**Kick-off: countertop deep fryer for light catering**

Cafés, kiosks and canteens need a single-tank electric fryer that works most of the day and can be cleaned every evening by whoever closes up. We plan 4,000 a year. It is a mid-priced product: cost matters, but it must look and last like kitchen equipment.

**Use**
- At least 7 litres of oil and batches of 1.5 kg of chips, fried at 150 to 180 °C.
- A full charge of oil goes from 20 to 180 °C within 20 minutes.
- The cook can leave a full basket to drain over the oil, hands free.
- Crumbs must not burn on the heater.

**Fit**
- 230 V, from an ordinary socket on a 16 A breaker.
- The oil pan has a GN 1/2 rim to EN 631, 325 x 265 mm, for the customers' racks.
- At most 300 mm wide and 360 mm high; at most 700 mm deep with the basket's handle, without the cord.
- At most 8 kg empty.

**Cleaning and safety**
- Everything that touches oil comes out without tools.
- If the heater can be taken out, it must switch itself off before any heated part leaves the oil.
- If the temperature control fails, heating stops before the oil reaches 250 °C and stays off until someone resets it by hand. Switched on empty, the fryer must shut off without starting a fire.
- Hot fat, steam and a wet cloth must not reach live parts.
- A hand that leans on the controls with 100 N must neither damage nor tip the fryer.
- EN 60335-2-37 applies.

Processes and suppliers are open.

# The design

**What the brief fixes**

1. **Power: 3,000 W.** Eight litres of oil (7.4 kg) and about 4 kg of hot steel take (7.4 × 2.1 + 4 × 0.5) kJ/K × 160 K = 2.8 MJ. That is 16 minutes at 3 kW before losses. At 2 kW it would be 23 minutes, which is too slow. 3,000 W at 230 V is 13 A, inside the socket's 16 A.

2. **Oil depth.** Inside the GN 1/2 rim, a bowl of about 290 x 230 mm holds 8 litres at 125 mm and 6 litres at 95 mm. Hot oil rises about 14 mm and 1.5 kg of food about 22 mm, so the level reaches 161 mm. A pan 200 mm deep keeps 39 mm in hand.

**Where the controls and heater go**

3. **Controls behind the pan.** The body is 267 mm wide, so the width limit leaves 33 mm beside it, too little for a thermostat. In front, the controls would sit under the dripping basket. Behind, a head 85 mm deep fits, with its face sloped at 42° towards the cook.

4. **The heater hangs in the oil, over the rim.** A plate under the pan would heat the very floor on which crumbs settle. An element through the wall needs a hole and a seal in hot oil, and ties the pan to the body. Legs that pass over the rim leave the pan whole, and the head lifts off with the element.

5. **Six runs of 8 mm tube, 15 mm above the floor.** About 1.8 m is heated: 3,000 / (π × 0.8 × 180) = just under 7 W/cm². Four runs, some 1.2 m, would give 10 W/cm² and scorch the oil sooner. Crumbs sink through into the cooler oil below.

**Lifting the head off safely**

6. **A seat on the rear panel.** The head stands on a 2 mm ledge. Two coned pins, 76 mm apart, drop into notches and hold it upright. A 100 N push square on the slope's top edge makes 67 N × 181 mm + 74 N × 48 mm = 15.7 N·m, more than a hand that presses down on the back edge. Over 34 mm of height that pulls each pin with about 230 N, or 12 N/mm² in its 5 mm tail. Hand and head together, about 130 N at the ledge's tip, give 130 × 18 / 45 = 52 N/mm² at its bend. A hand at one end of the head also rolls it sideways, onto one corner of the ledge. What pins, peg and ledge then see has yet to be worked out.

7. **A peg works the interlock.** It stands 16 mm up from the ledge, passes a 9 mm hole in the head's floor and presses a microswitch inside. The circuit opens after 2.8 mm of straight lift. The runs lie 72 mm under the lower oil mark, so they are dead long before they surface. A head that misses its seat stands on the peg with the circuit open.

**Two temperatures, no electronics**

8. **A capillary thermostat, 60 to 190 °C, and a hand-reset limiter, 230 °C.** Both are rated 16 A and carry the element's current directly. A relay board would add parts that dislike heat and steam.

9. **Where the bulbs sit.** Two straps hold them among the runs. The limiter's bulb lies 6 mm clear of the nearest run, so that it reads oil and not tube. Its top stands 2 mm above the runs, so falling oil bares it first.

**Basket, guard and draining**

10. **Basket 210 x 190 x 145 mm.** 1.5 kg of chips, about 3.3 litres, fill it to some 85 mm. It stands on a perforated guard 34 mm above the floor, 10 mm clear of the tubes. Its rim stays about 18 mm above the risen oil.

11. **Handle wire 5.5 mm.** The full basket weighs about 25 N, and its middle hangs 179 mm from where this wire enters the grip: 4.5 N·m on two legs, or 137 N/mm². With 4 mm wire it would be 356 N/mm², and soft 304 yields near 210.

12. **Draining.** A hook at the back drops into a slot in the element's cover, and the ribs lean on that cover. The mesh clears the hot oil by at least 10 mm.

**Standing firm**

13. **Rear feet under the head's back edge.** There a hand that presses down has no lever. Feet under the body would leave that edge 123 mm behind them. 100 N would then make 12.3 N·m, and the empty fryer would resist with less than 83 N × 131 mm = 10.9 N·m.

14. **Two rails from front to back, 12 mm high, of 1.5 mm sheet.** A hand at one end of the head puts about 140 N on the foot below it, with that foot's share of a full fryer. The rail's last weld is 98 mm away: 13.7 N·m, or about 130 N/mm². An 8 mm rail of 0.8 mm sheet would see some 500 N/mm² and bend.

**Making 4,000 a year**

- Sheet parts are 304, mostly laser-cut and bent on a brake; the body's are then spot-welded. Pressed shells would need dies for every panel. Bends keep an inside radius of at least one thickness, with reliefs at corners.
- The pan is deep-drawn from 0.8 mm 304 in two draws with an anneal between. A welded pan would put seams in the corners that must be scrubbed. Drawing asks for 45 mm corners, a 12 mm floor radius and 1.5° of draft.
- Basket wires come off a wire bender and are resistance-welded. Woven mesh is bought, cut and folded.
- The element tube is packed with its coil and oxide while straight, then bent to one radius, 18 mm, and brazed into a flange.
- Basket grip and lid handle are pressed in phenolic; knob and reset cover are injection moulded in glass-filled PBT. Gasket and shaft seal are die-cut silicone.
- Bought: thermostat, limiter, switches, lamps, terminal block, cord with plug, screws, nuts and studs.

**Order of assembly**

1. Weld rails, panels and seat in a jig; screw on the feet.
2. Weld the mounting plate into the head box and rivet in the pins. Screw in the thermostat over its seal.
3. Lead both bulbs out through the head's front, clamp them to the element, and screw on its flange and cover.
4. Fit switches, lamps, terminal block and cord grip. Wire earth first.
5. Slide the back plate, with the limiter, up under the drip edge and screw it on. Add reset cover and knob.
6. Test earth, insulation, power and interlock, with the head on a test seat.
7. Put in pan, head, guard and basket; lay the lid on.

**Check against the brief**

| Target | Verdict |
|---|---|
| 7 litres, 1.5 kg batches | Met: 8 litres; the basket has room |
| 150 to 180 °C | Within the thermostat's range; how far 1.5 kg of chips cools the oil isn't shown, and has to be worked out and tested |
| 180 °C in 20 minutes | About 16 minutes before losses; to be tested |
| Hands-free draining | Clearance met; strength to be tested, see below |
| Crumbs | Cool zone of 15 mm; to be tested |
| 230 V, 16 A | Met: 13 A |
| GN 1/2 rim | Met: 325 x 265 mm |
| 300 wide, 360 high, 700 deep | Met: 267, 327 and about 617 mm |
| 8 kg empty | **Missed**: about 8.8 kg by estimate |
| Cleaning without tools | Met: lid, basket, guard, head and pan lift out in that order |
| Heater off before it leaves the oil | Met: 2.8 mm of straight lift, against 72 mm to bare the runs |
| Heating stops below 250 °C, hand reset | Limiter set at 230 °C; overshoot to be tested |
| Switched on empty | **Missed** by estimate: oil left on the tube could burn; to be tested |
| Splashes | Drip edge, gasket and shaft seal; to be tested |
| 100 N on the controls | Pins and ledge hold a hand at the head's middle, with 12 and 52 N/mm² against some 210; a hand at its end to be worked out, the welded head and seat to be tested. Tipping met for a hand that presses down; **missed** by estimate for a push square on the slope's top edge when empty, to be tested |
| EN 60335-2-37 | To be tested |
| Mid-priced | Not costed; parts and tooling to be priced before release |
| Lasts like kitchen equipment | Not shown: life of switches, element and the shaken basket's welds to be tested |

**Weak spots I must still settle**

- *Tipping.* A push square on the sloped face also drives the fryer back. At the controls, 100 N makes 67 N × 302 mm − 74 N × 63 mm = about 16 N·m. The empty fryer resists with some 85 N × 200 mm = 17 N·m. The margin is thin, and at the face's top edge it is gone: 67 N × 326 mm − 74 N × 37 mm = about 19 N·m, which tips the empty fryer. Rear feet 30 mm farther back would hold it, with 17 N·m against 20 N·m, and the rails would see about 170 N/mm²; that needs a test. Oil at the lower mark adds 14 N·m.
- *Dry switch-on.* I estimate that the limiter latches within two minutes, but the tube may near 690 °C first. Oil left on it could burn. A second hand-reset cut-out, clamped to the tube, must open before that oil can light. Its setting, its room in the head and its capillary's way out have to be worked out. If tests find no setting that normal frying leaves alone, an oil-level switch must do it.
- *The draining basket* puts nearly 4 N·m on the element's cover. Its two ears can't carry that alone. The cover leans until its heels meet the pan's wall, 1 mm behind. It needs a proof load. How far the ears bend before that contact has to be worked out; if they yield, they need thicker sheet.
- *No drain tap and no pan handles.* The cooled oil is carried out in the pan. A gap at the back alone would let it tilt and spill, so both end panels stop 20 mm low: fingers get under the rim at front and back, and two hands can lift the pan level. Carrying 8 litres this way is still to be tried; if it spills, the pan must get handles.
- *Weight.* The fryer weighs about 8.8 kg, and the two rails are 0.4 kg of it. The second cut-out will add a little, and thinner sheet would dent sooner. May the fryer weigh more than 8 kg? The buyer must say.

The model below still lacks the second cut-out and the rear feet's last 30 mm. Both must be in it before release.

design.py (build123d, millimetres) builds the pieces and their assembly, and ends with product, the parts list, where each made piece names the folder of its shop programs. Its other words: bodies: what moves as one, the first standing still; joins: how the copies of a body hold; joints: a tree, each at 0 in the pose drawn; stops: copies that meet at the end of a range; followers: pushed along until they touch; cables: drawn only; order: each copy with the way it comes from, and how far; show: about six seconds of the product at work; along: threaded on before the wire is fixed; carries: the load of its use; yearly: how many are made in a year; spec: the ratings, loads, sizes and flows of such a product. Part 1 of 2:

FILE: design.py
"""Countertop electric deep fryer: 8 litres, 230 V, 3000 W, with a lift-off control head."""
from math import cos, radians, sin, tan

from build123d import *

# Sheet and fastenings; every screw is M4
THIN, THICK, STOUT, PLATE = 0.8, 1, 1.5, 2  # stainless sheet
RELIEF, NOTCH, SEAM_GAP = 1, 2.5, 0.2  # bend relief, corner relief, gap at butt welds
SCREW_D, CLEAR_D, NUT_H, WASHER_T, STUD_L = 4, 4.5, 3.2, 0.8, 25
PILOT_D, PILOT_H, WELD_NUT_H = 6, 0.6, 3.5  # DIN 929 weld nut

# Body
BODY_L, BODY_W, BODY_H, CORNER_R, RETURN_W = 327, 267, 210, 7, 31
FOOT_D, FOOT_H, FOOT_X, REAR_X, FOOT_Y = 18, 14.5, 131, -254, 120  # the rear feet stand under the head's back edge
END_W, TOP_FLANGE, FOOT_FLANGE, FOOT_WEB, RAIL_L, RAIL_W, RAIL_H = 250, 13, 19, 2.2, 409, 25, 12
FINGER_GAP = 20  # under the pan's rim, at front and back
BODY_Z, END_X = FOOT_H + STOUT, BODY_L / 2 - THIN
BODY_TOP = BODY_Z + BODY_H

# Pan and guard
PAN_L, PAN_W, RIM_H, RIM_R, RIM_LIP, RIM_DRAFT = 325, 265, 8, 10, 2.2, 6  # rim to EN 631, GN 1/2
RIM_W, PAN_DEPTH, BOWL_R, FLOOR_R, MOUTH_R, PAN_DRAFT = 13.5, 200, 45, 12, 4, 1.5
GUARD_L, GUARD_W, GUARD_H, GUARD_LEG = 250, 200, 34, 190
GUARD_HOLE, GUARD_PITCH, GUARD_ROWS = 14, 24, (10, 7)
TAB_X, TAB_W, TAB_H, TAB_HOLE = 141, 36, 170, 22  # the guard's lifting tab ends 45 above the oil
PAN_BLANK = (PAN_L + 2 * PAN_DEPTH, PAN_W + 2 * PAN_DEPTH)
RIM_TOP = BODY_TOP + RIM_H
PAN_FLOOR = RIM_TOP - PAN_DEPTH
OIL_LEVELS = (PAN_FLOOR + 95, PAN_FLOOR + 125)  # 6 and 8 litres

# Lid and its bow handle
LID_L, LID_W, LID_CORNER, SKIRT, SKIRT_ANGLE, LID_NOTCH_W, LID_NOTCH_X = 320, 248, 12, 8, 60, 36, 122
BOW_L, BOW_H, BOW_W, BOW_SPLAY, BOW_BAND, BOW_GAP_L, BOW_GAP_H = 111, 28, 14, 15, 1.5, 75, 17
BOW_PITCH, INSERT_D, INSERT_L, INSERT_THREAD = 90, 6, 10, 8.5
LID_TOP = RIM_TOP + SKIRT * sin(radians(SKIRT_ANGLE)) + THIN * cos(radians(SKIRT_ANGLE))

# Basket; its origin is the middle of its underside
BASKET_L, BASKET_W, BASKET_H, BASKET_X = 210, 190, 145, 15
MESH_D, MESH_PITCH, MESH_R, BINDING_D, RIB_Y = 0.8, 5, 4, 2.5, 35
HOOK_Z, HOOK_W, HOOK_REACH, HOOK_DROP, HOOK_LEAD, WIRE_LAP = 64, 56, 14, 14, 1, 8  # hung up, the mesh clears the hot oil by 10 or more
FRAME_D, WIRE_R, HANDLE_D, HANDLE_R, KNEE = 4, 6, 5.5, 8, 47
HANDLE_X, HANDLE_FOOT = BASKET_L / 2 + FRAME_D + HANDLE_D / 2, 20  # where the handle wire crosses rim and ribs
GRIP_X, GRIP_Z, GRIP_ANGLE, GRIP_L, GRIP_W, GRIP_TOP, GRIP_UNDER, GRIP_R = 194, 251.5, 7, 150, 27, 14, 11, 8
GRIP_PINS, GRIP_PIN_D, GRIP_PIN_L = (23, 122), 2.5, GRIP_W - 0.1
GRIP_DRAFT, WIRE_IN = 1, 140
RIM_Z, BASKET_Z = BASKET_H - FRAME_D / 2, PAN_FLOOR + GUARD_H

# Head; its origin is the middle of its lower front edge
HEAD_X, HEAD_Z, HEAD_W, HEAD_D, FRONT_H, SLOPE_L, SLOPE, DRIP_H = -169, 145, 260, 85, 138, 64, 42, 10
HEAD_LIP, BACK_FLANGE, BACK_PLAY, BACK_PITCH = 18, 10, 0.6, (140, 240)
ROCKER_AT, GREEN_AT, AMBER_AT, KNOB_AT = (0, -81), (6, -46), (6, 21), (3, 57)  # down and across the slope
ROCKER_FRAME_H, LENS_D = 7.5, 12
ROCKER_CUT, ROCKER_SWING, LAMP_HOLE = (30, 22), 20, 10  # standard panel cut-outs
KNOB_D, KNOB_GRIP_D, KNOB_H, DIAL_H, FLUTES, TICKS = 54, 32, 19, 7, 8, 15
KNOB_LIFT, KNOB_WALL, KNOB_TURN, HUB_L, HUB_WALL, CLIP_T = 1, 2, 270, 7.5, 2.2, 0.3
SHAFT_D, SHAFT_FLAT, STAT_PITCH = 6, 4.6, 28  # standard thermostat shaft and screw centres
SEAL_H, SEAL_W, SEAL_T, SEAL_SET = 16, 40, 1, 0.85  # the shaft seal covers the thermostat's bracket, and is squeezed 15%
SEAL_HOLES = [(0, SHAFT_D - 0.5), (STAT_PITCH / 2, CLEAR_D)]
LIMITER_AT, BOND_AT, BUSH_D, BUSH_L = (-15, -70), (-60, 80), 10, 11.5  # up and across the back; M10 x 1 bush
PANEL_NUT_H, CAP_D, CAP_H, CAP_DEPTH, CAP_THREAD = 5, 15, 14, 12, 7.5  # reset cover
CORD_AT, CORD_D = (-25, -109), 9.2
CORD_HOLE, CORD_FLATS, EARTH_AT = 16, 14, (-58, 15)
HEAD_H, TOP_W = FRONT_H + SLOPE_L * sin(radians(SLOPE)), HEAD_W - 2 * (THICK + SEAM_GAP)

# Seat and interlock
SEAT_W, SEAT_H, SEAT_LEG, SEAT_WEB, SEAT_LAP, LEDGE_W, LEDGE_D, LEDGE_RELIEF = 104, 59, 125, 8, 14, 68, 20, 8
FLARE_W, FLARE_L, FLARE, MOUTH_W = 50, 9, 30, 18  # the lead-ins of the seat's top and of its notches
PIN_Y, PIN_Z, PIN_D, PIN_NECK, PIN_HEAD_D, PIN_CONE, PIN_H = 38, 36, 7, PLATE + 0.3, 14, 2.8, 5.7
PIN_TAIL_D, PIN_HOLE, PIN_SET_D, PIN_SET_H, FRONT_T = 5, 5.2, 7.5, 2, THICK + STOUT
PEG_D, PEG_H, PEG_TIP_D, PEG_CONE = 8, 16, 2, 9
MOUNT_W, MOUNT_H, BLOCK_Y, BLOCK_Z = 104, 126, -36, 76
PLUNGER_FREE, PLUNGER_SET, PLUNGER_HOME = 23, 19, 16.2  # from the switch's holes; it trips at 21.8, after 2.8 of lift
SWITCH_Y, SWITCH_Z, SWITCH_PITCH, SWITCH_T, PLUNGER_D = 8, PEG_H + PLUNGER_SET, 25.4, 17.5, 8  # standard basic switch
STUDS_AT = [(SWITCH_Y - SWITCH_PITCH / 2, SWITCH_Z), (SWITCH_Y + SWITCH_PITCH / 2, SWITCH_Z), (BLOCK_Y, BLOCK_Z)]
SWITCH_X = -FRONT_T - SWITCH_T / 2

# Element and its cover; their origin lies on the head's front, between the legs
COVER_W, COVER_D, COVER_TOP, COVER_RETURN, LUG_W, LUG_H = 100, 39, 17, 8, 12, 6
RETURN_DROP = 7  # the returns end low enough for the punch
COVER_H, COVER_SCREW_Y, HEEL_D, HEEL_RAMP = 141, 43.5, 16.5, 40
HANGER_X, HANGER_SLOT = 29, (15, 76)  # the front edge of the slot for the basket's hook, and its size
LEG_Z, TUBE_D, TUBE_WALL, TUBE_R, TUBE_IN, LOOP_L, LOOP_CLEAR = 103, 8, 0.8, 18, 16, 265, 15
COIL_D, COIL_IN, BEAD_IN, BEAD_OUT = 3, 32, 4, 6
FLANGE_W, FLANGE_H, FLANGE_R, FLANGE_SCREW_Y, GASKET_W, GASKET_T = 73, 20, 3, 31, 52, 5
BULB_D, BULB_L, BULB_Y, CAPILLARY_D, CAPILLARY_Y, SLEEVE_D, SLEEVE_ENDS = 6, 80, 38, 1.5, 8, 3.5, (-40, 15)
CLAMP_X, CLAMP_W, CLAMP_SCREW_Y, CLAMP_NIP, SLIT_W = 120, 14, 28.5, 0.2, 0.1
# Holes at -y and y: y, diameter
WALL_HOLES = [(0, SCREW_D + 1), (CAPILLARY_Y, BULB_D + 0.5), (TUBE_R, TUBE_D + 1), (FLANGE_SCREW_Y, CLEAR_D), (COVER_SCREW_Y, CLEAR_D)]
FLANGE_HOLES = [(CAPILLARY_Y, BULB_D + 0.5), (TUBE_R, TUBE_D + 0.3), (FLANGE_SCREW_Y, PILOT_D)]
GASKET_HOLES = [(0, CLEAR_D), (CAPILLARY_Y, SLEEVE_D - 1), (TUBE_R, TUBE_D)]
TUBE_BORE, LEG_X = TUBE_D - 2 * TUBE_WALL, COVER_D - STOUT - TUBE_D / 2
LIMIT_Y, LIMIT_Z = -BULB_Y - BULB_D / 2, BULB_D / 2  # the limiter's bulb lies between two runs, clear of the hot oil that rises off them
LOOP_Z = PAN_FLOOR + LOOP_CLEAR + TUBE_D / 2 - HEAD_Z - LEG_Z

SIDES = (-1, 1)
UP, DOWN = (Align.CENTER, Align.CENTER, Align.MIN), (Align.CENTER, Align.CENTER, Align.MAX)
FORE, AFT, FLIP = Rot(0, 90, 0), Rot(0, -90, 0), Rot(0, 180, 0)  # turn z to +x, -x and -z
PANEL = Pos(0, 0, FRONT_H) * Rot(0, SLOPE, 0) * Pos(-SLOPE_L / 2, 0)  # middle of the slope, in the head
BACK = Pos(-HEAD_D, 0, HEAD_H / 2) * AFT  # middle of the back, in the head
GRIP = Pos(GRIP_X - BASKET_X, 0, GRIP_Z - BASKET_Z) * Rot(0, -GRIP_ANGLE, 0)  # where the wire enters the grip, in the basket
CROSS_PINS = [Pos(x, 0, (HANDLE_D + GRIP_PIN_D) / 2) * Rot(90, 0, 0) for x in GRIP_PINS]  # in the grip


def toward(length, angle):
    return Vector(length * cos(radians(angle)), length * sin(radians(angle)))


def both_sides(half):
    """The corners of one half, then their mirror image in y."""
    return half + [(x, -y, z) for x, y, z in reversed(half)]


def hoop(out):
    """A hoop that lies so far outside the basket's mesh, with its ends butted at the back."""
    x, y = BASKET_L / 2 + out, BASKET_W / 2 + out
    return both_sides([(-x, 0.05, 0), (-x, y, 0), (x, y, 0)])


def stirrup(span, floor, top=RIM_Z + MESH_D):
    """A wire that runs down one wall of the basket and up the other."""
    return both_sides([(0, span / 2, top), (0, span / 2, floor)])


def serpentine(inside):
    """Two legs that reach so far into the head, and six runs over the pan's floor."""
    runs = ((0, 1), (LOOP_L - TUBE_R, 1), (LOOP_L - TUBE_R, 3), (0, 3), (0, 5), (LOOP_L, 5))
    return both_sides([(-inside, TUBE_R, 0), (LEG_X, TUBE_R, 0)] + [(LEG_X + x, k * TUBE_R, LOOP_Z) for x, k in runs])


# Centre lines of the bent pieces, corner by corner
RIM_PATH, BINDING_PATH = hoop(FRAME_D / 2), hoop(-MESH_D - BINDING_D / 2)
RIB_PATH = stirrup(BASKET_L + FRAME_D, FRAME_D / 2, RIM_Z - FRAME_D / 2)
HOOK_PATH = both_sides([(0, RIB_Y + WIRE_LAP, 0), *[(-x, HOOK_W / 2, z) for x, z in ((0, 0), (HOOK_REACH, 0), (HOOK_REACH + HOOK_LEAD, -HOOK_DROP))]])
HANDLE_PATH = both_sides([(HANDLE_X, RIB_Y + WIRE_LAP, HANDLE_FOOT), *[(HANDLE_X, HANDLE_R, z) for z in (HANDLE_FOOT, RIM_Z + FRAME_D)],
                          *[(GRIP * Pos(x, HANDLE_R)).position for x in (-KNEE, WIRE_IN)]])
ELEMENT_PATH = serpentine(TUBE_IN)


def rounded(corners, r, t=0):
    """A line through the corners, rounded to r (one radius or a list), and to r + t where it turns left."""
    points = [Vector(c) for c in corners]
    with BuildLine() as path:
        here = points[0]
        for a, b, c, radius in zip(points, points[1:], points[2:], r if isinstance(r, list) else [r] * len(points)):
            into, out = (b - a).normalized(), (c - b).normalized()
            setback = (radius + t * (into.cross(out).Z > 0)) * tan(radians(into.get_angle(out) / 2))
            if here != b - into * setback:
                Line(here, b - into * setback)
            here = TangentArc(b - into * setback, b + out * setback, tangent=into) @ 1
        Line(here, points[-1])
    return path.wire()


def folded(plane, corners, t, width, r=None):
    """A strip folded through the corners, with its metal to their left and an inside radius of r, or of one thickness."""
    with BuildPart() as strip:
        with BuildSketch(plane):
            make_face(rounded(corners, r or t, t).offset_2d(t, side=Side.LEFT).edges())
        extrude(amount=width / 2, both=True)
    return strip.part


def bent(corners, d, r, bore=0):
    """Wire or tube bent through the corners at the centre-line radius r."""
    path = rounded(corners, r)
    with BuildPart() as wire:
        with BuildSketch(Plane(path @ 0, z_dir=path % 0)):
            Circle(d / 2)
            if bore:
                Circle(bore / 2, mode=Mode.SUBTRACT)
        sweep(path=path)
    return wire.part


# Body
def make_side_panel():
    x, flange_l = BODY_L / 2, BODY_L - 2 * (TOP_FLANGE + SEAM_GAP)
    with BuildPart() as panel:
        add(folded(Plane.XY.offset(BODY_H / 2), [(-x, RETURN_W), (-x, 0), (x, 0), (x, RETURN_W)], THIN, BODY_H, CORNER_R))
        with Locations((0, 0, 0), (0, 0, BODY_H)):
            Box(flange_l + 2 * RELIEF, 2 * NOTCH, 2 * NOTCH, mode=Mode.SUBTRACT)
        add(folded(Plane.YZ, [(TOP_FLANGE, BODY_H), (0, BODY_H), (0, 0), (FOOT_FLANGE, 0)], THIN, flange_l))  # for pan and feet
        with Locations([(s * FOOT_X, BODY_W / 2 - FOOT_Y) for s in SIDES]):  # both sides share this panel, and each uses its front hole
            Hole(PILOT_D / 2, THIN)
    return panel.part


def make_end_panel():  # it ends low, so that fingers get under the pan's rim once the head is off
    high = BODY_H - FINGER_GAP
    return folded(Plane.YZ, [(TOP_FLANGE, high), (0, high), (0, 0), (TOP_FLANGE - THIN, 0)], THIN, END_W)


def make_head_seat():  # a hat section on two legs, with a flared top, two notches for the head's pins and a ledge under its floor
    rise, y, crest = -HEAD_X - END_X, -SEAT_W / 2, Vector(0, SEAT_H + 2)
    hat = both_sides([(rise, y - SEAT_WEB - SEAT_LAP, 0), (rise, y - SEAT_WEB, 0), (PLATE, y, 0)])
    with BuildPart() as seat:
        add(folded(Plane.XY.offset((SEAT_H - SEAT_LEG) / 2), hat, PLATE, SEAT_H + SEAT_LEG))
        with BuildSketch(Plane.YZ):
            with Locations((0, NOTCH)):
                Rectangle(LEDGE_W + 2 * LEDGE_RELIEF, SEAT_LEG + NOTCH, align=(Align.CENTER, Align.MAX))
                with GridLocations(LEDGE_W + LEDGE_RELIEF, 0, 2, 1):
                    Circle(LEDGE_RELIEF / 2)
            with Locations([(s * PIN_Y, SEAT_H) for s in SIDES]):
                SlotCenterPoint((0, 0), (0, PIN_Z - SEAT_H - 1), PIN_D + 1)
                Polygon((MOUTH_W / 2, 0), (-MOUTH_W / 2, 0), (0, PIN_Z - SEAT_H))
        extrude(amount=PLATE, mode=Mode.SUBTRACT)
        add(folded(Plane.XZ, [(0, NOTCH), (0, 0), (-LEDGE_D, 0)], PLATE, LEDGE_W))
        add(folded(Plane.XZ, [crest + toward(FLARE_L, 90 - FLARE), crest, (0, SEAT_H)], PLATE, FLARE_W))
        with Locations((SWITCH_X, SWITCH_Y)):
            Hole(PIN_HOLE / 2)
    return seat.part


def rivet_tail(grip, riveted):
    d = PIN_SET_D if riveted else PIN_TAIL_D
    return stack((PIN_TAIL_D, -grip, 0), (d, -grip - PIN_SET_H * (PIN_SET_D / d) ** 2, -grip))


def make_interlock_peg(riveted=True):  # stands on the ledge and reaches the plunger through the head's floor; a head that is off its seat stands on it
    with BuildPart() as peg:
        Cylinder(PEG_D / 2, PEG_H - PEG_CONE, align=UP)
        with Locations((0, 0, PEG_H)):
            Cone(PEG_D / 2, PEG_TIP_D / 2, PEG_CONE, align=DOWN)
        add(rivet_tail(PLATE, riveted))
    return peg.part


def make_foot_rail():  # runs from front to back under a side panel's flange, and holds two feet in its channel
    y, low = RAIL_W / 2, STOUT - RAIL_H
    with BuildPart() as rail:
        add(folded(Plane.YZ, [(y, low), (y, STOUT), (-y, STOUT), (-y, low)], STOUT, RAIL_L))
        with GridLocations(FOOT_X - REAR_X, 0, 2, 1):
            Hole(PILOT_D / 2)
    return rail.part


def make_foot():
    with BuildPart() as foot:
        Cone(FOOT_D / 2 - 1, FOOT_D / 2, FOOT_H, align=DOWN)
        with Locations((0, 0, -FOOT_WEB)):
            Cone(5, 4.5, FOOT_H - FOOT_WEB, align=DOWN, mode=Mode.SUBTRACT)  # room for the screw's head
        fillet(foot.edges().group_by(Axis.Z)[0], 1)
        Hole(CLEAR_D / 2)
    return foot.part


# Pan, guard and lid
def pan_form(under):
    """All that lies below the pan's upper face (under = 0) or below its lower face (under = THIN)."""
    lip, inset = Plane.XY.offset(THIN - under), RIM_LIP + under
    with BuildPart() as form:
        with BuildSketch(lip):
            Rectangle(*PAN_BLANK)
        extrude(amount=-PAN_DEPTH - 20)
        with BuildSketch(lip):  # raised rim
            RectangleRounded(PAN_L - 2 * inset, PAN_W - 2 * inset, RIM_R - inset)
        extrude(amount=RIM_H - THIN, taper=RIM_DRAFT)
        fillet(form.faces().filter_by(Plane.XY).sort_by(Axis.Z)[1].inner_wires()[0].edges(), 1.2 + under)
        fillet(form.edges().group_by(Axis.Z)[-1], 2 - under)
        with BuildSketch(Plane.XY.offset(RIM_H)):  # bowl
            RectangleRounded(PAN_L - 2 * (RIM_W - under), PAN_W - 2 * (RIM_W - under), BOWL_R + under)
        extrude(amount=-PAN_DEPTH - under, taper=PAN_DRAFT, mode=Mode.SUBTRACT)
        fillet(form.faces().filter_by(Plane.XY).sort_by(Axis.Z)[1].edges(), FLOOR_R + under)
        fillet(form.faces().sort_by(Axis.Z)[-1].inner_wires()[0].edges(), MOUTH_R - under)
    return form.part


def make_oil_pan():
    with BuildPart() as pan:
        add(pan_form(0))
        add(pan_form(THIN), mode=Mode.SUBTRACT)
        with BuildSketch():
            RectangleRounded(PAN_L, PAN_W, RIM_R)
        extrude(amount=PAN_DEPTH, both=True, mode=Mode.INTERSECT)
    return pan.part


def make_element_guard():  # stands over the element, carries the basket and is lifted out by its tab
    y, z = GUARD_W / 2, GUARD_H - THICK
    with BuildPart() as guard:
        add(folded(Plane.YZ, [(y, 0), (y, GUARD_H), (-y, GUARD_H), (-y, 0)], THICK, GUARD_LEG))
        with BuildSketch(Plane.XY.offset(GUARD_H)):
            RectangleRounded(GUARD_L, GUARD_W - 6 * THICK, 20)
        extrude(amount=-THICK)
        with GridLocations(GUARD_PITCH, GUARD_PITCH, *GUARD_ROWS):
            Hole(GUARD_HOLE / 2)
        add(folded(Plane.XZ, [(GUARD_L / 2, z), (TAB_X, z), (TAB_X, TAB_H)], THICK, TAB_W))
        fillet(guard.edges().filter_by(Axis.X).group_by(Axis.Z)[-1], TAB_W / 3)
        with Locations(Pos(TAB_X, 0, TAB_H - TAB_W / 2) * FORE):
            Hole(TAB_HOLE / 2)
    return guard.part


def lid_skirt(length):
    with BuildPart() as skirt:
        add(folded(Plane.XZ, [toward(SKIRT, -SKIRT_ANGLE), (0, 0), (-NOTCH, 0)], THIN, length))
        chamfer(skirt.edges().filter_by(lambda e: abs(e.length - THIN) < 0.01).group_by(Axis.Z)[0], 5)
    return skirt.part


def make_lid():
    length, width = LID_L - 2 * RELIEF, LID_W - 2 * RELIEF
    with BuildPart() as lid:
        with BuildSketch() as top:
            Rectangle(length, width)
            chamfer(top.vertices().group_by(Axis.X)[-1], LID_CORNER)
        extrude(amount=-THIN)
        with Locations((LID_L / 2, 0)):
            add(lid_skirt(width - 2 * LID_CORNER))
        with Locations([Pos(-LID_CORNER / 2, s * LID_W / 2) * Rot(0, 0, s * 90) for s in SIDES]):
            add(lid_skirt(length - LID_CORNER))
        with BuildSketch():  # notches for the basket's handle and the element cover; screw holes
            with Locations((LID_L / 2, 0)):
                RectangleRounded(LID_L - 2 * LID_NOTCH_X, LID_NOTCH_W, 4)
            with Locations((HEAD_X, 0)):
                RectangleRounded(2 * COVER_D + 3, COVER_W + 3, 1)
            with GridLocations(BOW_PITCH, 0, 2, 1):
                Circle(CLEAR_D / 2)
        extrude(amount=-2 * SKIRT, mode=Mode.SUBTRACT)
    return lid.part

def make_lid_handle():
    with BuildPart() as bow:
        for step, width, edge in ((BOW_BAND, BOW_W, 1.5), (BOW_BAND / 2, BOW_W * 2 / 3, 0.6), (0, BOW_W / 3, 0.6)):  # the bow, and two stepped bands along its back
            with BuildPart() as layer:
                with BuildSketch() as side:
                    Trapezoid(BOW_L - 2 * step, BOW_H - step, 90 - BOW_SPLAY, align=(Align.CENTER, Align.MIN))
                    fillet(side.vertices().group_by(Axis.Y)[-1], 21 - step)
                    RectangleRounded(BOW_GAP_L + 2 * (BOW_BAND - step), 2 * (BOW_GAP_H + BOW_BAND - step), 14, mode=Mode.SUBTRACT)
                extrude(amount=width / 2, taper=2)
                fillet(layer.edges().group_by(Axis.Z)[-1].filter_by_position(Axis.Y, 1, BOW_H), edge)
        mirror(about=Plane.XY)
        with BuildSketch(Plane.ZX), GridLocations(0, BOW_PITCH, 1, 2):
            Circle(INSERT_D / 2)
        extrude(amount=INSERT_L, mode=Mode.SUBTRACT)  # room for the moulded-in inserts
    return bow.part


# Basket
def make_basket_rim():
    return bent(RIM_PATH, FRAME_D, WIRE_R)


def make_basket_rib():  # two run under the mesh from rim to rim; the basket stands on them, and leans on them when it hangs
    return bent(RIB_PATH, FRAME_D, WIRE_R)


def make_binding_wire():  # welded inside the rim; the cut edge of the mesh lies between the two
    return bent(BINDING_PATH, BINDING_D, MESH_R)

def make_basket_mesh():  # woven mesh, cut as a cross, folded up and seamed at the corners; its crimp and seams aren't drawn
    floor = FRAME_D + MESH_D / 2
    warp, weft, ring = (bent(path, MESH_D, MESH_R) for path in (stirrup(BASKET_L - MESH_D, floor), stirrup(BASKET_W - MESH_D, floor + MESH_D), hoop(-1.5 * MESH_D)))
    return Compound([*[at * Rot(0, 0, 90) * warp for at in GridLocations(0, MESH_PITCH, 1, BASKET_W // MESH_PITCH - 1)],
                     *[at * weft for at in GridLocations(MESH_PITCH, 0, BASKET_L // MESH_PITCH - 1, 1)],
                     *[Pos(0, 0, floor + z) * ring for z in range(MESH_PITCH, BASKET_H - MESH_PITCH, MESH_PITCH)]])


def make_basket_hook():  # its down-turned loop drops into the element cover's slot, behind the lug, and holds the basket above the oil
    return bent(HOOK_PATH, FRAME_D, WIRE_R)


def make_handle_wire():  # a hairpin whose loop lies in the grip; its legs cross the rim, and its feet the ribs
    return bent(HANDLE_PATH, HANDLE_D, HANDLE_R)


def make_grip_pin():  # two are welded across the hairpin and centre it in the grip's mould; their ends show in both sides
    return stack((GRIP_PIN_D, -GRIP_PIN_L / 2, GRIP_PIN_L / 2))


def make_basket_grip(insert=True):  # moulded shut round the hairpin and its pins
    with BuildPart() as grip:
        for high, outer in ((GRIP_TOP, -1), (-GRIP_UNDER, 0)):
            with BuildSketch() as plan:
                Rectangle(GRIP_L, GRIP_W, align=(Align.MIN, Align.CENTER))
                fillet(plan.vertices().group_by(Axis.X)[-1], GRIP_R + 1)
            extrude(amount=high, taper=GRIP_DRAFT)
            fillet(grip.edges().group_by(Axis.Z)[outer].sort_by(Axis.X)[1:], GRIP_R)
        if insert:
            add(GRIP.inverse() * make_handle_wire(), mode=Mode.SUBTRACT)
            with Locations(CROSS_PINS):
                Hole(GRIP_PIN_D / 2)
    return grip.part


# Head
def front_holes():  # for the element, its cover and the locating pins
    with BuildSketch() as holes:
        for y, z, d in [(y, LEG_Z, d) for y, d in WALL_HOLES] + [(PIN_Y, PIN_Z, PIN_HOLE)]:
            with Locations((-y, z), (y, z)):
                Circle(d / 2)
    return holes.sketch


def make_head_box():
    brow, y, drip = Vector(0, FRONT_H), -HEAD_W / 2, -HEAD_D - THIN - BACK_PLAY - THICK
    outline = [(-HEAD_D, 0), (0, 0), brow, brow + toward(SLOPE_L, 180 - SLOPE), (-HEAD_D, HEAD_H)]
    with BuildPart() as box:
        add(folded(Plane.XZ, [*outline[:4], (drip, HEAD_H), (drip, HEAD_H - DRIP_H)], THICK, TOP_W))  # floor, front, slope, top and a drip edge over the back plate
        with BuildSketch(Plane.XZ.offset(y), Plane.XZ.offset(-y)):
            Polygon((-NOTCH, -1), (1, -1), Vector(-NOTCH, FRONT_H) + toward(2 * NOTCH, 90 - SLOPE), (-NOTCH, FRONT_H))
        extrude(amount=NOTCH, both=True, mode=Mode.SUBTRACT)
        with BuildPart():  # both ends fold back from the front; the welds that shut their seams and corners aren't drawn
            add(folded(Plane.XY, [(-HEAD_D, y + HEAD_LIP), (-HEAD_D, y), (0, y), (0, y + NOTCH)], THICK, 2 * HEAD_H))
            with BuildSketch(Plane.XZ):
                Polygon(*outline)
                with Locations(*outline[:3], outline[4]):
                    Rectangle(2 * NOTCH, 2 * NOTCH, mode=Mode.SUBTRACT)
            extrude(amount=HEAD_W, both=True, mode=Mode.INTERSECT)
            mirror(about=Plane.XZ)
        with BuildSketch(PANEL):  # controls
            with Locations(ROCKER_AT):
                Rectangle(*ROCKER_CUT)
            with Locations(GREEN_AT, AMBER_AT):
                Circle(LAMP_HOLE / 2)
            with Locations(KNOB_AT):
                Circle(SHAFT_D / 2 + 0.75)
                with GridLocations(0, STAT_PITCH, 1, 2):
                    Circle(CLEAR_D / 2)
        with BuildSketch(Plane.YZ):
            add(front_holes())
        with BuildSketch():  # cord, earth stud and interlock peg
            with Locations(CORD_AT):
                Circle(CORD_HOLE / 2)
                Rectangle(CORD_FLATS, CORD_HOLE, mode=Mode.INTERSECT)
            for at, d in ((EARTH_AT, CLEAR_D), ((SWITCH_X, SWITCH_Y), PEG_D + 1)):
                with Locations(at):
                    Circle(d / 2)
        with BuildSketch(BACK), GridLocations(*BACK_PITCH, 2, 2):  # weld nuts in the lips
            Circle(PILOT_D / 2)
        extrude(amount=THICK, both=True, mode=Mode.SUBTRACT)
        with Locations(PANEL * Pos(KNOB_AT) * Pos(-KNOB_D / 2 - 3, 0)):
            Box(4, 0.3, 0.6, mode=Mode.SUBTRACT)  # engraved index of the dial
    return box.part


def make_back_plate():  # slides up under the drip edge and laps under the floor; it carries the limiter and the bonding screw
    foot = -HEAD_H / 2 - BACK_PLAY - THIN
    with BuildPart() as plate:
        add(folded(Plane.XZ, [(HEAD_H / 2 - NOTCH, THIN), (foot, THIN), (foot, THIN - BACK_FLANGE)], THIN, TOP_W))
        with GridLocations(*BACK_PITCH, 2, 2):
            Hole(CLEAR_D / 2 + 0.5)  # wide, as the nuts lie four bends apart
        with Locations(BOND_AT):
            Hole(CLEAR_D / 2)
        with Locations(LIMITER_AT):
            Hole(BUSH_D / 2 + 0.25)
    return plate.part


def make_locating_pin(riveted=True):  # two keep the head upright; their cones draw it against the seat
    neck, head = PIN_D / 2, PIN_HEAD_D / 2
    with BuildPart() as pin:
        with BuildSketch(Plane.XZ):
            Polygon((0, 0), (neck, 0), (neck, PIN_NECK), (head, PIN_NECK + PIN_CONE), (head, PIN_H), (0, PIN_H))
        revolve(axis=Axis.Z)
        add(rivet_tail(FRONT_T, riveted))
    return pin.part


def make_mounting_plate():  # backs the head's front from the element to the pins; its studs carry the switch and the terminal block
    with BuildPart() as plate:
        with BuildSketch(Plane.YZ.offset(-THICK)):
            with Locations((0, FRONT_H / 2)):
                RectangleRounded(MOUNT_W, MOUNT_H, 4)
            add(front_holes(), mode=Mode.SUBTRACT)
        extrude(amount=-STOUT)
    return plate.part


def make_element_cover():
    y, foot, high, notch = COVER_W / 2, COVER_TOP - COVER_H, COVER_H - RETURN_DROP, 2.5 * STOUT
    edge, under = COVER_D - COVER_RETURN, COVER_TOP - STOUT
    with BuildPart() as cover:
        add(folded(Plane.XZ, [(COVER_D, foot), (COVER_D, COVER_TOP), (0, COVER_TOP), (0, -2 * SCREW_D)], STOUT, COVER_W))
        with Locations([(COVER_D, s * y, foot) for s in SIDES]):
            Box(2 * notch, 2 * notch, high + STOUT, align=UP, mode=Mode.SUBTRACT)
        add(folded(Plane.XY.offset(foot + high / 2), both_sides([(edge, -y, 0), (COVER_D, -y, 0)]), STOUT, high))
        with BuildSketch(Plane.XZ.offset(-y), Plane.XZ.offset(y - STOUT)):  # two heels slide down the pan's wall and steer the pins into their notches
            with Locations(Pos(edge, PIN_Z - LEG_Z) * Rot(0, 0, 90)):
                Polygon((-HEEL_RAMP, 0), (HEEL_RAMP, 0), (NOTCH, HEEL_D - COVER_RETURN), (-NOTCH, HEEL_D - COVER_RETURN))
        extrude(amount=STOUT)
        with BuildSketch(Pos(HANGER_X, 0, COVER_TOP)):  # the slot that the basket hangs in to drip
            RectangleRounded(*HANGER_SLOT, FRAME_D / 2, align=(Align.MAX, Align.CENTER))
            Rectangle(2 * notch, LUG_W + 2 * STOUT)
        with BuildSketch(Plane.YZ):  # two ears beside the element's flange
            Rectangle(FLANGE_W + 1, FLANGE_H + 0.4)
            with GridLocations(2 * COVER_SCREW_Y, 0, 2, 1):
                Circle(PILOT_D / 2)
        with BuildSketch(Plane.YZ.offset(COVER_D)), Locations([(0, z - HEAD_Z - LEG_Z) for z in OIL_LEVELS]):
            SlotOverall(24, 2)  # oil level marks
        extrude(amount=STOUT, both=True, mode=Mode.SUBTRACT)
        add(folded(Plane.XZ, [(HANGER_X, COVER_TOP + LUG_H), (HANGER_X, under), (HANGER_X + notch, under)], STOUT, LUG_W))  # the lug, bent up out of the slot
        fillet(cover.edges().filter_by(Axis.X).group_by(Axis.Z)[-1], 2)
    return cover.part


def flange(width, t, holes, high=FLANGE_H):
    with BuildPart() as plate:
        with BuildSketch():
            RectangleRounded(high, width, FLANGE_R)
        extrude(amount=t)
        for y, d in holes:
            with Locations((0, -y), (0, y)):
                Hole(d / 2)
    return plate.part


def make_element_flange():  # brazed to both legs; the bulbs are led out through it, and its weld nuts seat on the head
    return flange(FLANGE_W, PLATE, FLANGE_HOLES)


def make_gasket():  # squeezed 30%, to the height of the flange's nuts; the capillaries are slipped in through two slits
    with BuildPart() as gasket:
        add(flange(GASKET_W, GASKET_T, GASKET_HOLES))
        with GridLocations(0, 2 * CAPILLARY_Y, 1, 2):
            Box(FLANGE_H, SLIT_W, GASKET_T, align=(Align.MIN, Align.CENTER, Align.MIN), mode=Mode.SUBTRACT)
    return gasket.part


def make_shaft_seal():  # squeezed between the panel and the thermostat; it hugs the round of the shaft
    return flange(SEAL_W, SEAL_T, SEAL_HOLES, SEAL_H)


def make_element_sheath():  # 1.8 m of it are heated, at 6.7 W/cm2
    return bent(ELEMENT_PATH, TUBE_D, TUBE_R, TUBE_BORE)


def vee(y, d, z=0):
    """The corners of a right-angled roof that nips a round of diameter d."""
    rise = (d / 2 - CLAMP_NIP) / cos(radians(45))
    return [(y - rise, z), (y, z + rise), (y + rise, z)]


def strap(tail):
    """A strap from the limiter's bulb across the element's middle runs to the thermostat's bulb."""
    corners = [*tail, *vee(-TUBE_R, TUBE_D), *vee(TUBE_R, TUBE_D), *vee(BULB_Y, BULB_D)]
    with BuildPart() as part:
        add(folded(Plane.YZ, corners, THIN, CLAMP_W, [BULB_D / 3 if z else THIN for _, z in corners[1:-1]]))
        with GridLocations(0, CLAMP_SCREW_Y, 1, 3):  # the middle hole is the die's pilot
            Hole(CLEAR_D / 2)
    return part.part


def make_bulb_clamp():  # lies under the element; two screws draw the saddle down on it
    return strap([(LIMIT_Y - BULB_D / 2, 0)])


def make_bulb_saddle():  # presses the limiter's bulb on the clamp's flat tail; it stands above the runs, so falling oil bares it first
    tip, (y, peak), _ = vee(LIMIT_Y, BULB_D, LIMIT_Z)
    return strap([tip, (y, peak), (y + peak, 0)])


def shaft_section(grown=0):
    with BuildSketch() as section:
        Circle(SHAFT_D / 2 + grown)
        split(bisect_by=Plane.YZ.offset(SHAFT_D / 2 - SHAFT_FLAT - grown))
    return section.sketch


def make_knob():
    r, g, w, rim = KNOB_D / 2, KNOB_GRIP_D / 2, KNOB_WALL, DIAL_H / 2
    outside = [(r, 0), (r - 0.2, rim), (g + 1, DIAL_H), (g, DIAL_H), (g - 1, KNOB_H), (0, KNOB_H)]
    inside = [(0, KNOB_H - w), (g - 3.6, KNOB_H - w), (g - 2.6, DIAL_H - w), (g, DIAL_H - w), (r - w - 0.2, w), (r - w, 0)]
    with BuildPart() as knob:
        with BuildSketch(Plane.XZ) as section:
            Polygon(*outside, *inside)
            fillet(section.vertices().filter_by(lambda v: v.X > 1 and v.Y > DIAL_H + 1), w / 2)
        revolve(axis=Axis.Z)
        with Locations((0, 0, DIAL_H)), PolarLocations(g + 7, FLUTES):
            Cone(8, 9, KNOB_H - DIAL_H, align=UP, mode=Mode.SUBTRACT)
        with BuildSketch(*[Plane.XZ.rotated((0, 0, 180 + k * KNOB_TURN / (TICKS - 1))) for k in range(TICKS)]):
            x, z = (r + g + 1) / 2, (rim + DIAL_H) / 2  # ticks: off, then 60 to 190 C in steps of 10
            Polygon((x, z - 0.5), (r, rim - 0.5), (r, DIAL_H), (x, DIAL_H))
        extrude(amount=0.5, both=True, mode=Mode.SUBTRACT)
        extrude(Pos(0, 0, KNOB_H - w) * shaft_section(CLIP_T + HUB_WALL), -HUB_L, taper=0.5)  # flatted hub for the spring clip
        extrude(Pos(0, 0, KNOB_H - w) * shaft_section(CLIP_T), -HUB_L, mode=Mode.SUBTRACT)
    return knob.part


def make_reset_cover(tapped=True):  # screws onto the limiter's bush, over the reset button
    with BuildPart() as cap:
        Cone(CAP_D / 2, CAP_D / 2 - 0.5, CAP_H, align=UP)
        fillet(cap.edges().sort_by(Axis.Z)[-1], 1.5)
        with PolarLocations(CAP_D / 2 + 1.5, FLUTES, 180 / FLUTES):
            Cone(2, 2.5, CAP_H, align=UP, mode=Mode.SUBTRACT)
        Cone(BUSH_D / 2 - 0.5, BUSH_D / 2 - 0.65, CAP_DEPTH, align=UP, mode=Mode.SUBTRACT)
        if tapped:
            Hole(BUSH_D / 2, CAP_THREAD)
    return cap.part


# Bought parts, with the panel's face at z = 0, and the tips of their terminals
ROCKER_TABS = [(x, y, -28) for y in (-5.5, 5.5) for x in (7, -7)]  # live in, out; neutral in, out
BLOCK_PORTS = [(x, y, SWITCH_T / 2) for x in (-9, 9) for y in (-11, 11)]  # live in, out; neutral in, out
LAMP_TABS, STAT_TABS = [(0, s * 2.5, -34) for s in SIDES], [(0, s * 12, -44) for s in SIDES]
LIMITER_TABS, SWITCH_TABS = [(0, s * 12, -36) for s in SIDES], [(0, s * 18, -26) for s in SIDES]


def stack(*steps, bore=0):
    """A round part from steps (diameter, from z, to z)."""
    with BuildPart() as part:
        for d, low, high in steps:
            with Locations((0, 0, low)):
                Cylinder(d / 2, high - low, align=UP)
        if bore:
            Hole(bore / 2)
    return part.part


def tabs(tips):  # standard 6.3 x 0.8 push-on tabs
    with BuildPart() as part, Locations(tips):
        Box(6.3, 0.8, 8, align=UP)
    return part.part


def make_screw(length, d=SCREW_D, head_d=8, head_h=3.1, edge=1.6):
    with BuildPart() as screw:
        add(stack((d, -length, 0), (head_d, 0, head_h)))
        fillet(screw.edges().sort_by(Axis.Z)[-1], edge)
    return screw.part


def make_nut(flats=7, high=NUT_H, d=SCREW_D, pilot=0):
    with BuildPart() as nut:
        with BuildSketch():
            RegularPolygon(flats / 2, 6, major_radius=False)
        extrude(amount=high)
        if pilot:
            Cylinder(PILOT_D / 2 - 0.1, pilot, align=DOWN)
        Hole(d / 2)
    return nut.part


def make_earth_tag():
    with BuildPart() as tag:
        with BuildSketch():
            Circle(4)
            Rectangle(4, 14, align=(Align.CENTER, Align.MAX))
        extrude(amount=WASHER_T)
        Hole(4.3 / 2)
    return tag.part


def make_heating_coil():  # a cold pin down each leg and the helix between them, drawn as one rod
    return bent(serpentine(COIL_IN), COIL_D, TUBE_R)  # packed magnesium oxide centres and insulates it; the powder isn't drawn


def make_knob_clip():  # barbs outside bite the hub and a tongue inside springs on the shaft's flat; neither is drawn
    return extrude(shaft_section(CLIP_T + 0.02) - shaft_section(-0.02), -HUB_L)


def make_thermostat():
    with BuildPart() as stat:
        Box(SEAL_H, SEAL_W, 8, align=DOWN)
        with GridLocations(0, STAT_PITCH, 1, 2):
            Hole(SCREW_D / 2)
        Hole(SHAFT_D / 2 + 0.05)
        with Locations((0, 0, -8)):
            Box(36, 44, 28, align=DOWN)
        add(tabs(STAT_TABS))
    return stat.part


def make_thermostat_shaft():
    with BuildPart() as shaft:
        add(stack((SHAFT_D, -8, SEAL_SET + THICK + KNOB_LIFT + KNOB_H - KNOB_WALL)))
        with Locations((SHAFT_D / 2 - SHAFT_FLAT, 0, 5)):
            Box(SHAFT_D, SHAFT_D, KNOB_H, align=(Align.MAX, Align.CENTER, Align.MIN), mode=Mode.SUBTRACT)
    return shaft.part


def make_limiter():
    with BuildPart() as limiter:
        add(stack((BUSH_D, 0, BUSH_L), bore=4.2))
        Box(36, 40, 28, align=DOWN)
        add(tabs(LIMITER_TABS))
    return limiter.part


def make_rocker_switch():
    length, width = ROCKER_CUT
    with BuildPart() as switch:
        Box(length - 0.3, width - 0.3, 20, align=DOWN)
        with Locations((0, 0, -THICK)):
            Box(length + 1, 8, 3, align=DOWN)  # snap catches
        for size, high in (((36, 28, 2), 3), ((33, 25, 4), 5), ((30, 21, 4), ROCKER_FRAME_H)):  # stepped frame
            with BuildSketch():
                RectangleRounded(*size)
                Rectangle(24, 15.4, mode=Mode.SUBTRACT)
            extrude(amount=high)
            fillet(switch.faces().sort_by(Axis.Z)[-1].outer_wire().edges(), 1)
        add(tabs(ROCKER_TABS))
    return switch.part


def make_rocker():
    with BuildPart() as rocker:
        Box(21, 15, 7)
        fillet(rocker.edges().filter_by(Axis.Y), 2)
    return rocker.part


def make_splash_cover():
    with BuildPart() as cover:
        with BuildSketch():
            RectangleRounded(29, 20, 4)
        extrude(amount=4.5)
        fillet(cover.edges().group_by(Axis.Z)[-1], 1.5)
        offset(amount=-0.8, openings=cover.faces().sort_by(Axis.Z)[0])
        with BuildSketch(Plane.XY.offset(4.5)):  # bead round the pad that is pressed
            RectangleRounded(25.5, 16.5, 3)
            RectangleRounded(23, 14, 2, mode=Mode.SUBTRACT)
        extrude(amount=0.5)
    return cover.part


def make_lamp():
    with BuildPart() as lamp:
        add(stack((LAMP_HOLE - 0.2, -26, 0), (LAMP_HOLE + 0.8, -THICK - 2, -THICK), (LENS_D, 0, 1), (LENS_D - 3, 1, 4)))  # body, catch, rim and lens
        fillet(lamp.edges().sort_by(Axis.Z)[-1], 2.8)
        add(tabs(LAMP_TABS))
    return lamp.part


def make_microswitch():  # its plunger points along +z; the origin lies between its fixing holes
    with BuildPart() as switch:
        with Locations((0, 0, 6)):
            Box(SWITCH_T, 49, 24, align=DOWN)
        add(stack((12, 6, PLUNGER_HOME - 0.5), bore=PLUNGER_D + 0.2))
        with Locations(Plane.YZ), GridLocations(SWITCH_PITCH, 0, 2, 1):
            Hole(4.3 / 2)
        add(tabs(SWITCH_TABS))
    return switch.part


def make_terminal_block():
    with BuildPart() as block:
        Box(32, 22, SWITCH_T, align=UP)
        Hole(CLEAR_D / 2)
        with Locations([Pos(p) * Rot(90, 0, 0) for p in BLOCK_PORTS]):
            Hole(2, 1)
        with Locations([(x, y / 2, SWITCH_T) for x, y, _ in BLOCK_PORTS]):
            Hole(2.5, 4)
    return block.part


def make_cord_grip():
    with BuildPart() as grip:
        add(stack((CORD_HOLE - 0.2, 0, 10), (CORD_HOLE + 1, THICK, THICK + 2), bore=CORD_D))
        Box(CORD_FLATS - 0.2, 20, 20, mode=Mode.INTERSECT)  # flats against twisting
        add(stack((19, -5, 0), bore=CORD_D))
    return grip.part

def make_plug():  # CEE 7/7: pins of 4.8, 19 apart; its earth contacts aren't drawn
    with BuildPart() as plug:
        Cone(6, 15, 30, align=UP)
        add(stack((36, 30, 48)))
        with GridLocations(19, 0, 2, 1):
            add(stack((4.8, 48, 67)))
    return plug.part


# Places
HEAD, BASKET, LID = Pos(HEAD_X, 0, HEAD_Z), Pos(BASKET_X, 0, BASKET_Z), Pos(0, 0, LID_TOP)
FEET = [Pos(x, s * FOOT_Y, FOOT_H) for s in SIDES for x in (REAR_X, FOOT_X)]
BOW_FEET = [LID * Pos(s * BOW_PITCH / 2, 0) * FLIP for s in SIDES]
LEGS = HEAD * Pos(0, 0, LEG_Z)
FLANGE, HANGER, CLAMP = LEGS * Pos(WELD_NUT_H, 0), LEGS * Pos(HANGER_X, 0, COVER_TOP), LEGS * Pos(CLAMP_X, 0, LOOP_Z)
BULBS = [CLAMP * Pos(0, *at) * FORE for at in ((LIMIT_Y, LIMIT_Z), (BULB_Y, 0))]  # the limiter's, the thermostat's
ROCKER, GREEN, AMBER, KNOB = (HEAD * PANEL * Pos(at) for at in (ROCKER_AT, GREEN_AT, AMBER_AT, KNOB_AT))
STAT, PIVOT = KNOB * Pos(0, 0, -THICK - SEAL_SET), ROCKER * Pos(0, 0, ROCKER_FRAME_H - 2)

LIMITER, CORD, PLUG = HEAD * BACK * Pos(LIMITER_AT), HEAD * Pos(CORD_AT), Pos(-300, 60, 18) * Rot(-90, 0, 0)
SWITCH, BLOCK = HEAD * Pos(SWITCH_X, SWITCH_Y, SWITCH_Z) * FLIP, HEAD * Pos(-FRONT_T, BLOCK_Y, BLOCK_Z) * AFT
STUDS = [HEAD * Pos(-FRONT_T, *at) * AFT for at in STUDS_AT]
BACK_HOLES = [HEAD * BACK * at for at in GridLocations(*BACK_PITCH, 2, 2)]
CLAMP_HOLES = [CLAMP * Pos(0, s * CLAMP_SCREW_Y) for s in SIDES]
EARTH, BOND = HEAD * Pos(*EARTH_AT, THICK), HEAD * BACK * Pos(*BOND_AT, THIN)  # the earth stud points in, the bonding screw out
LOCKED = Pos(0, 0, WASHER_T + NUT_H)  # over a toothed washer and its nut
TAGS = [EARTH * LOCKED * Pos(0, 0, k * WASHER_T) * Rot(0, 0, k * 90) for k in range(3)]  # to the cord, the element and the back plate
ELEMENT_TAG, BOND_TAG = FLANGE * AFT * Pos(0, 0, STUD_L - 6) * Rot(0, 0, -90), BOND * FLIP * Pos(0, 0, THIN)
NUTS = [*[at * FLIP * Pos(0, 0, THIN) for at in CLAMP_HOLES], *[at * Pos(0, 0, SWITCH_T) for at in STUDS],
        EARTH, TAGS[-1] * Pos(0, 0, WASHER_T), BOND, BOND * LOCKED, ELEMENT_TAG * FLIP, ELEMENT_TAG * Pos(0, 0, WASHER_T)]

if __name__ == "__main__":
    side_panel, end_panel, foot_rail, foot = make_side_panel(), make_end_panel(), make_foot_rail(), make_foot()
    rib, grip_pin = make_basket_rib(), make_grip_pin()
    screw, locked_screw, earth_screw, stud = make_screw(6), make_screw(8), make_screw(12), stack((SCREW_D, 0, STUD_L))
    nut, weld_nut, washer = make_nut(), make_nut(9, WELD_NUT_H, pilot=PILOT_H), stack((8, 0, WASHER_T), bore=4.3)
    pin, lamp, tag = make_locating_pin(), make_lamp(), make_earth_tag()
    insert = stack((INSERT_D, -INSERT_L, 0)) - stack((SCREW_D, -INSERT_THREAD, 0))
    bead, bulb = stack((TUBE_BORE - 0.3, -BEAD_IN, 0), (TUBE_D, 0, BEAD_OUT), bore=COIL_D + 0.2), stack((BULB_D, -BULB_L / 2, BULB_L / 2))
    assembly = Compound(children=[
        *[Rot(0, 0, a) * Pos(0, -BODY_W / 2, BODY_Z) * side_panel for a in (0, 180)],  # Side panel
        *[Pos(s * END_X, 0, BODY_Z) * Rot(0, 0, s * 90) * end_panel for s in SIDES],  # End panel
        *[Pos((FOOT_X + REAR_X) / 2, s * FOOT_Y, FOOT_H) * foot_rail for s in SIDES],  # Foot rail
        HEAD * make_head_seat(),  # Head seat-1
        HEAD * Pos(SWITCH_X, SWITCH_Y) * make_interlock_peg(),  # Interlock peg-1
        *[at * foot for at in FEET],  # Foot
        *[at * Pos(0, 0, STOUT + flange_t) * weld_nut for at, flange_t in zip(FEET, 2 * (0, THIN))],  # Weld nut
        *[at * FLIP * Pos(0, 0, FOOT_WEB) * locked_screw for at in FEET],  # Screw with thread lock
        Pos(0, 0, BODY_TOP) * make_oil_pan(),  # Oil pan-1
        Pos(0, 0, PAN_FLOOR) * make_element_guard(),  # Element guard-1
        LID * make_lid(),  # Lid-1
        LID * Rot(90, 0, 0) * make_lid_handle(),  # Lid handle-1
        *[at * insert for at in BOW_FEET],  # Insert
        *[at * Pos(0, 0, THIN) * locked_screw for at in BOW_FEET],  # Screw with thread lock
        BASKET * Pos(0, 0, RIM_Z) * make_basket_rim(),  # Basket rim-1
        *[BASKET * Pos(0, s * RIB_Y) * Rot(0, 0, 90) * rib for s in SIDES],  # Basket rib
        BASKET * make_basket_mesh(),  # Basket mesh-1
        BASKET * Pos(0, 0, RIM_Z) * make_binding_wire(),  # Binding wire-1
        BASKET * Pos(-BASKET_L / 2 - 1.5 * FRAME_D, 0, HOOK_Z) * make_basket_hook(),  # Basket hook-1
        BASKET * make_handle_wire(),  # Handle wire-1
        BASKET * GRIP * make_basket_grip(),  # Basket grip-1
        *[BASKET * GRIP * at * grip_pin for at in CROSS_PINS],  # Grip pin
        HEAD * make_head_box(),  # Head box-1
        HEAD * make_mounting_plate(),  # Mounting plate-1
        *[at * stud for at in (*STUDS, FLANGE * AFT)],  # Weld stud
        *[HEAD * Pos(0, s * PIN_Y, PIN_Z) * FORE * pin for s in SIDES],  # Locating pin
        HEAD * BACK * make_back_plate(),  # Back plate-1
        *[at * FLIP * Pos(0, 0, THICK) * weld_nut for at in BACK_HOLES],  # Weld nut
        *[at * Pos(0, 0, THIN) * screw for at in BACK_HOLES],  # Screw
        LEGS * make_element_sheath(),  # Element sheath-1
        LEGS * make_heating_coil(),  # Heating coil-1
        *[LEGS * Pos(-TUBE_IN, s * TUBE_R) * AFT * bead for s in SIDES],  # Ceramic bead
        FLANGE * FORE * make_element_flange(),  # Element flange-1
        *[FLANGE * Pos(0, s * FLANGE_SCREW_Y) * AFT * weld_nut for s in SIDES],  # Weld nut
        LEGS * FORE * make_gasket(),  # Gasket-1
        LEGS * make_element_cover(),  # Element cover-1
        *[LEGS * Pos(STOUT, s * COVER_SCREW_Y) * FORE * weld_nut for s in SIDES],  # Weld nut
        *[LEGS * Pos(-FRONT_T, s * y) * AFT * locked_screw for y in (FLANGE_SCREW_Y, COVER_SCREW_Y) for s in SIDES],  # Screw with thread lock
        *[at * bulb for at in BULBS],  # Sensor
        *[LEGS * Pos(0, s * CAPILLARY_Y) * FORE * stack((SLEEVE_D, *SLEEVE_ENDS), bore=CAPILLARY_D) for s in SIDES],  # Sleeve
        CLAMP * FLIP * make_bulb_clamp(),  # Bulb clamp-1
        CLAMP * make_bulb_saddle(),  # Bulb saddle-1
        *[at * Pos(0, 0, THIN) * screw for at in CLAMP_HOLES],  # Screw
        STAT * make_thermostat(),  # Thermostat-1
        STAT * make_thermostat_shaft(),  # Thermostat shaft-1
        STAT * make_shaft_seal(),  # Shaft seal-1
        *[KNOB * Pos(0, s * STAT_PITCH / 2) * locked_screw for s in SIDES],  # Screw with thread lock
        KNOB * Pos(0, 0, KNOB_LIFT) * make_knob(),  # Knob-1
        KNOB * Pos(0, 0, KNOB_LIFT + KNOB_H - KNOB_WALL) * make_knob_clip(),  # Knob clip-1
        LIMITER * make_limiter(),  # Limiter-1
        LIMITER * stack((4, 2, 15)),  # Reset button-1
        LIMITER * Pos(0, 0, THIN) * make_nut(16, PANEL_NUT_H, BUSH_D),  # Panel nut-1
        LIMITER * Pos(0, 0, THIN + PANEL_NUT_H) * make_reset_cover(),  # Reset cover-1
        ROCKER * make_rocker_switch(),  # Rocker switch-1
        PIVOT * Rot(0, ROCKER_SWING / 2, 0) * make_rocker(),  # Rocker-1
        ROCKER * Pos(0, 0, ROCKER_FRAME_H) * make_splash_cover(),  # Splash cover-1
        GREEN * lamp,  # Green lamp-1
        AMBER * lamp,  # Amber lamp-1
        SWITCH * make_microswitch(),  # Microswitch-1
        SWITCH * stack((PLUNGER_D, 9, PLUNGER_SET)),  # Plunger-1
        BLOCK * make_terminal_block(),  # Terminal block-1
        *[at * earth_screw for at in (EARTH * FLIP * Pos(0, 0, THICK), BOND_TAG * Pos(0, 0, WASHER_T))],  # Earth screw
        *[at * tag for at in (*TAGS, ELEMENT_TAG, BOND_TAG)],  # Earth tag
        *[at * washer for at in NUTS],  # Toothed washer
        *[at * Pos(0, 0, WASHER_T) * nut for at in NUTS],  # Nut
        CORD * make_cord_grip(),  # Cord grip-1
        PLUG * make_plug(),  # Plug-1
    ])


def spot(place, point=(0, 0, 0)):
    return list((place * Pos(point)).position)


def way(place, direction):
    return list((place * Pos(direction)).position - place.position)


def copies(name, count):
    return [f"{name}-{k + 1}" for k in range(count)]


def made(name, material="stainless steel 304", finish="stainless steel", **more):
    return {name: {"folder": name.lower().replace(" ", "_"), "material": material, "finish": finish, **more}}


def bought(name, finish="stainless steel", material="stainless steel 304", **more):
    return {"bought": name, "finish": finish, "material": material, **more}


def thread(start, end, d=SCREW_D, pitch=0.7, male=False):
    return {"male": male, "d": d, "pitch": pitch, "from": start, "to": end}


def terminals(place, points, out=(0, 0, -1)):
    """Each terminal's place, and the way that its lead leaves it."""
    return [(spot(place, p), way(place, out)) for p in points]


def lead(colour, *points, d=3):
    """A lead in the head, from one terminal to another."""
    *run, (end, out) = points
    return {"d": d, "finish": colour, "through": [["head", *p] for p in run + [(end, [-v for v in out])]]}


def joint(name, kind, on, place, axis, travel, start=0, **more):
    return {"name": name, "type": kind, "on": on, "moves": name, "at": spot(place), "axis": axis, "range": [start, travel], **more}


def put(names, side, travel=30):
    return {"put": names, "from": side, "travel": travel}


def lock(numbers, side, travel=30):
    """The steps that put on these toothed washers, then their nuts."""
    return [put([f"{name}-{k}" for k in numbers], side, travel) for name in ("Toothed washer", "Nut")]


X, Y, Z, MINUS_X, MINUS_Y, MINUS_Z = [1, 0, 0], [0, 1, 0], [0, 0, 1], [-1, 0, 0], [0, -1, 0], [0, 0, -1]
OUT = way(PANEL, Z)
LIFTS = [("lid", 300), ("basket", 260), ("guard", 240), ("head", 220), ("pan", 200)]  # they lift out in this order for cleaning
CAP_OFF = 7 * 360
SCREWS, LOCKED_SCREWS, WELD_NUTS = copies("Screw", 6), copies("Screw with thread lock", 12), copies("Weld nut", 12)
BACK_SCREWS, CLAMP_SCREWS, STAT_SCREWS = SCREWS[:4], SCREWS[4:], LOCKED_SCREWS[10:]
FOOT_SCREWS, LID_SCREWS, FLANGE_SCREWS, COVER_SCREWS = LOCKED_SCREWS[:4], LOCKED_SCREWS[4:6], LOCKED_SCREWS[6:8], LOCKED_SCREWS[8:10]
FOOT_NUTS, BACK_NUTS, FLANGE_NUTS, COVER_NUTS = WELD_NUTS[:4], WELD_NUTS[4:8], WELD_NUTS[8:10], WELD_NUTS[10:]
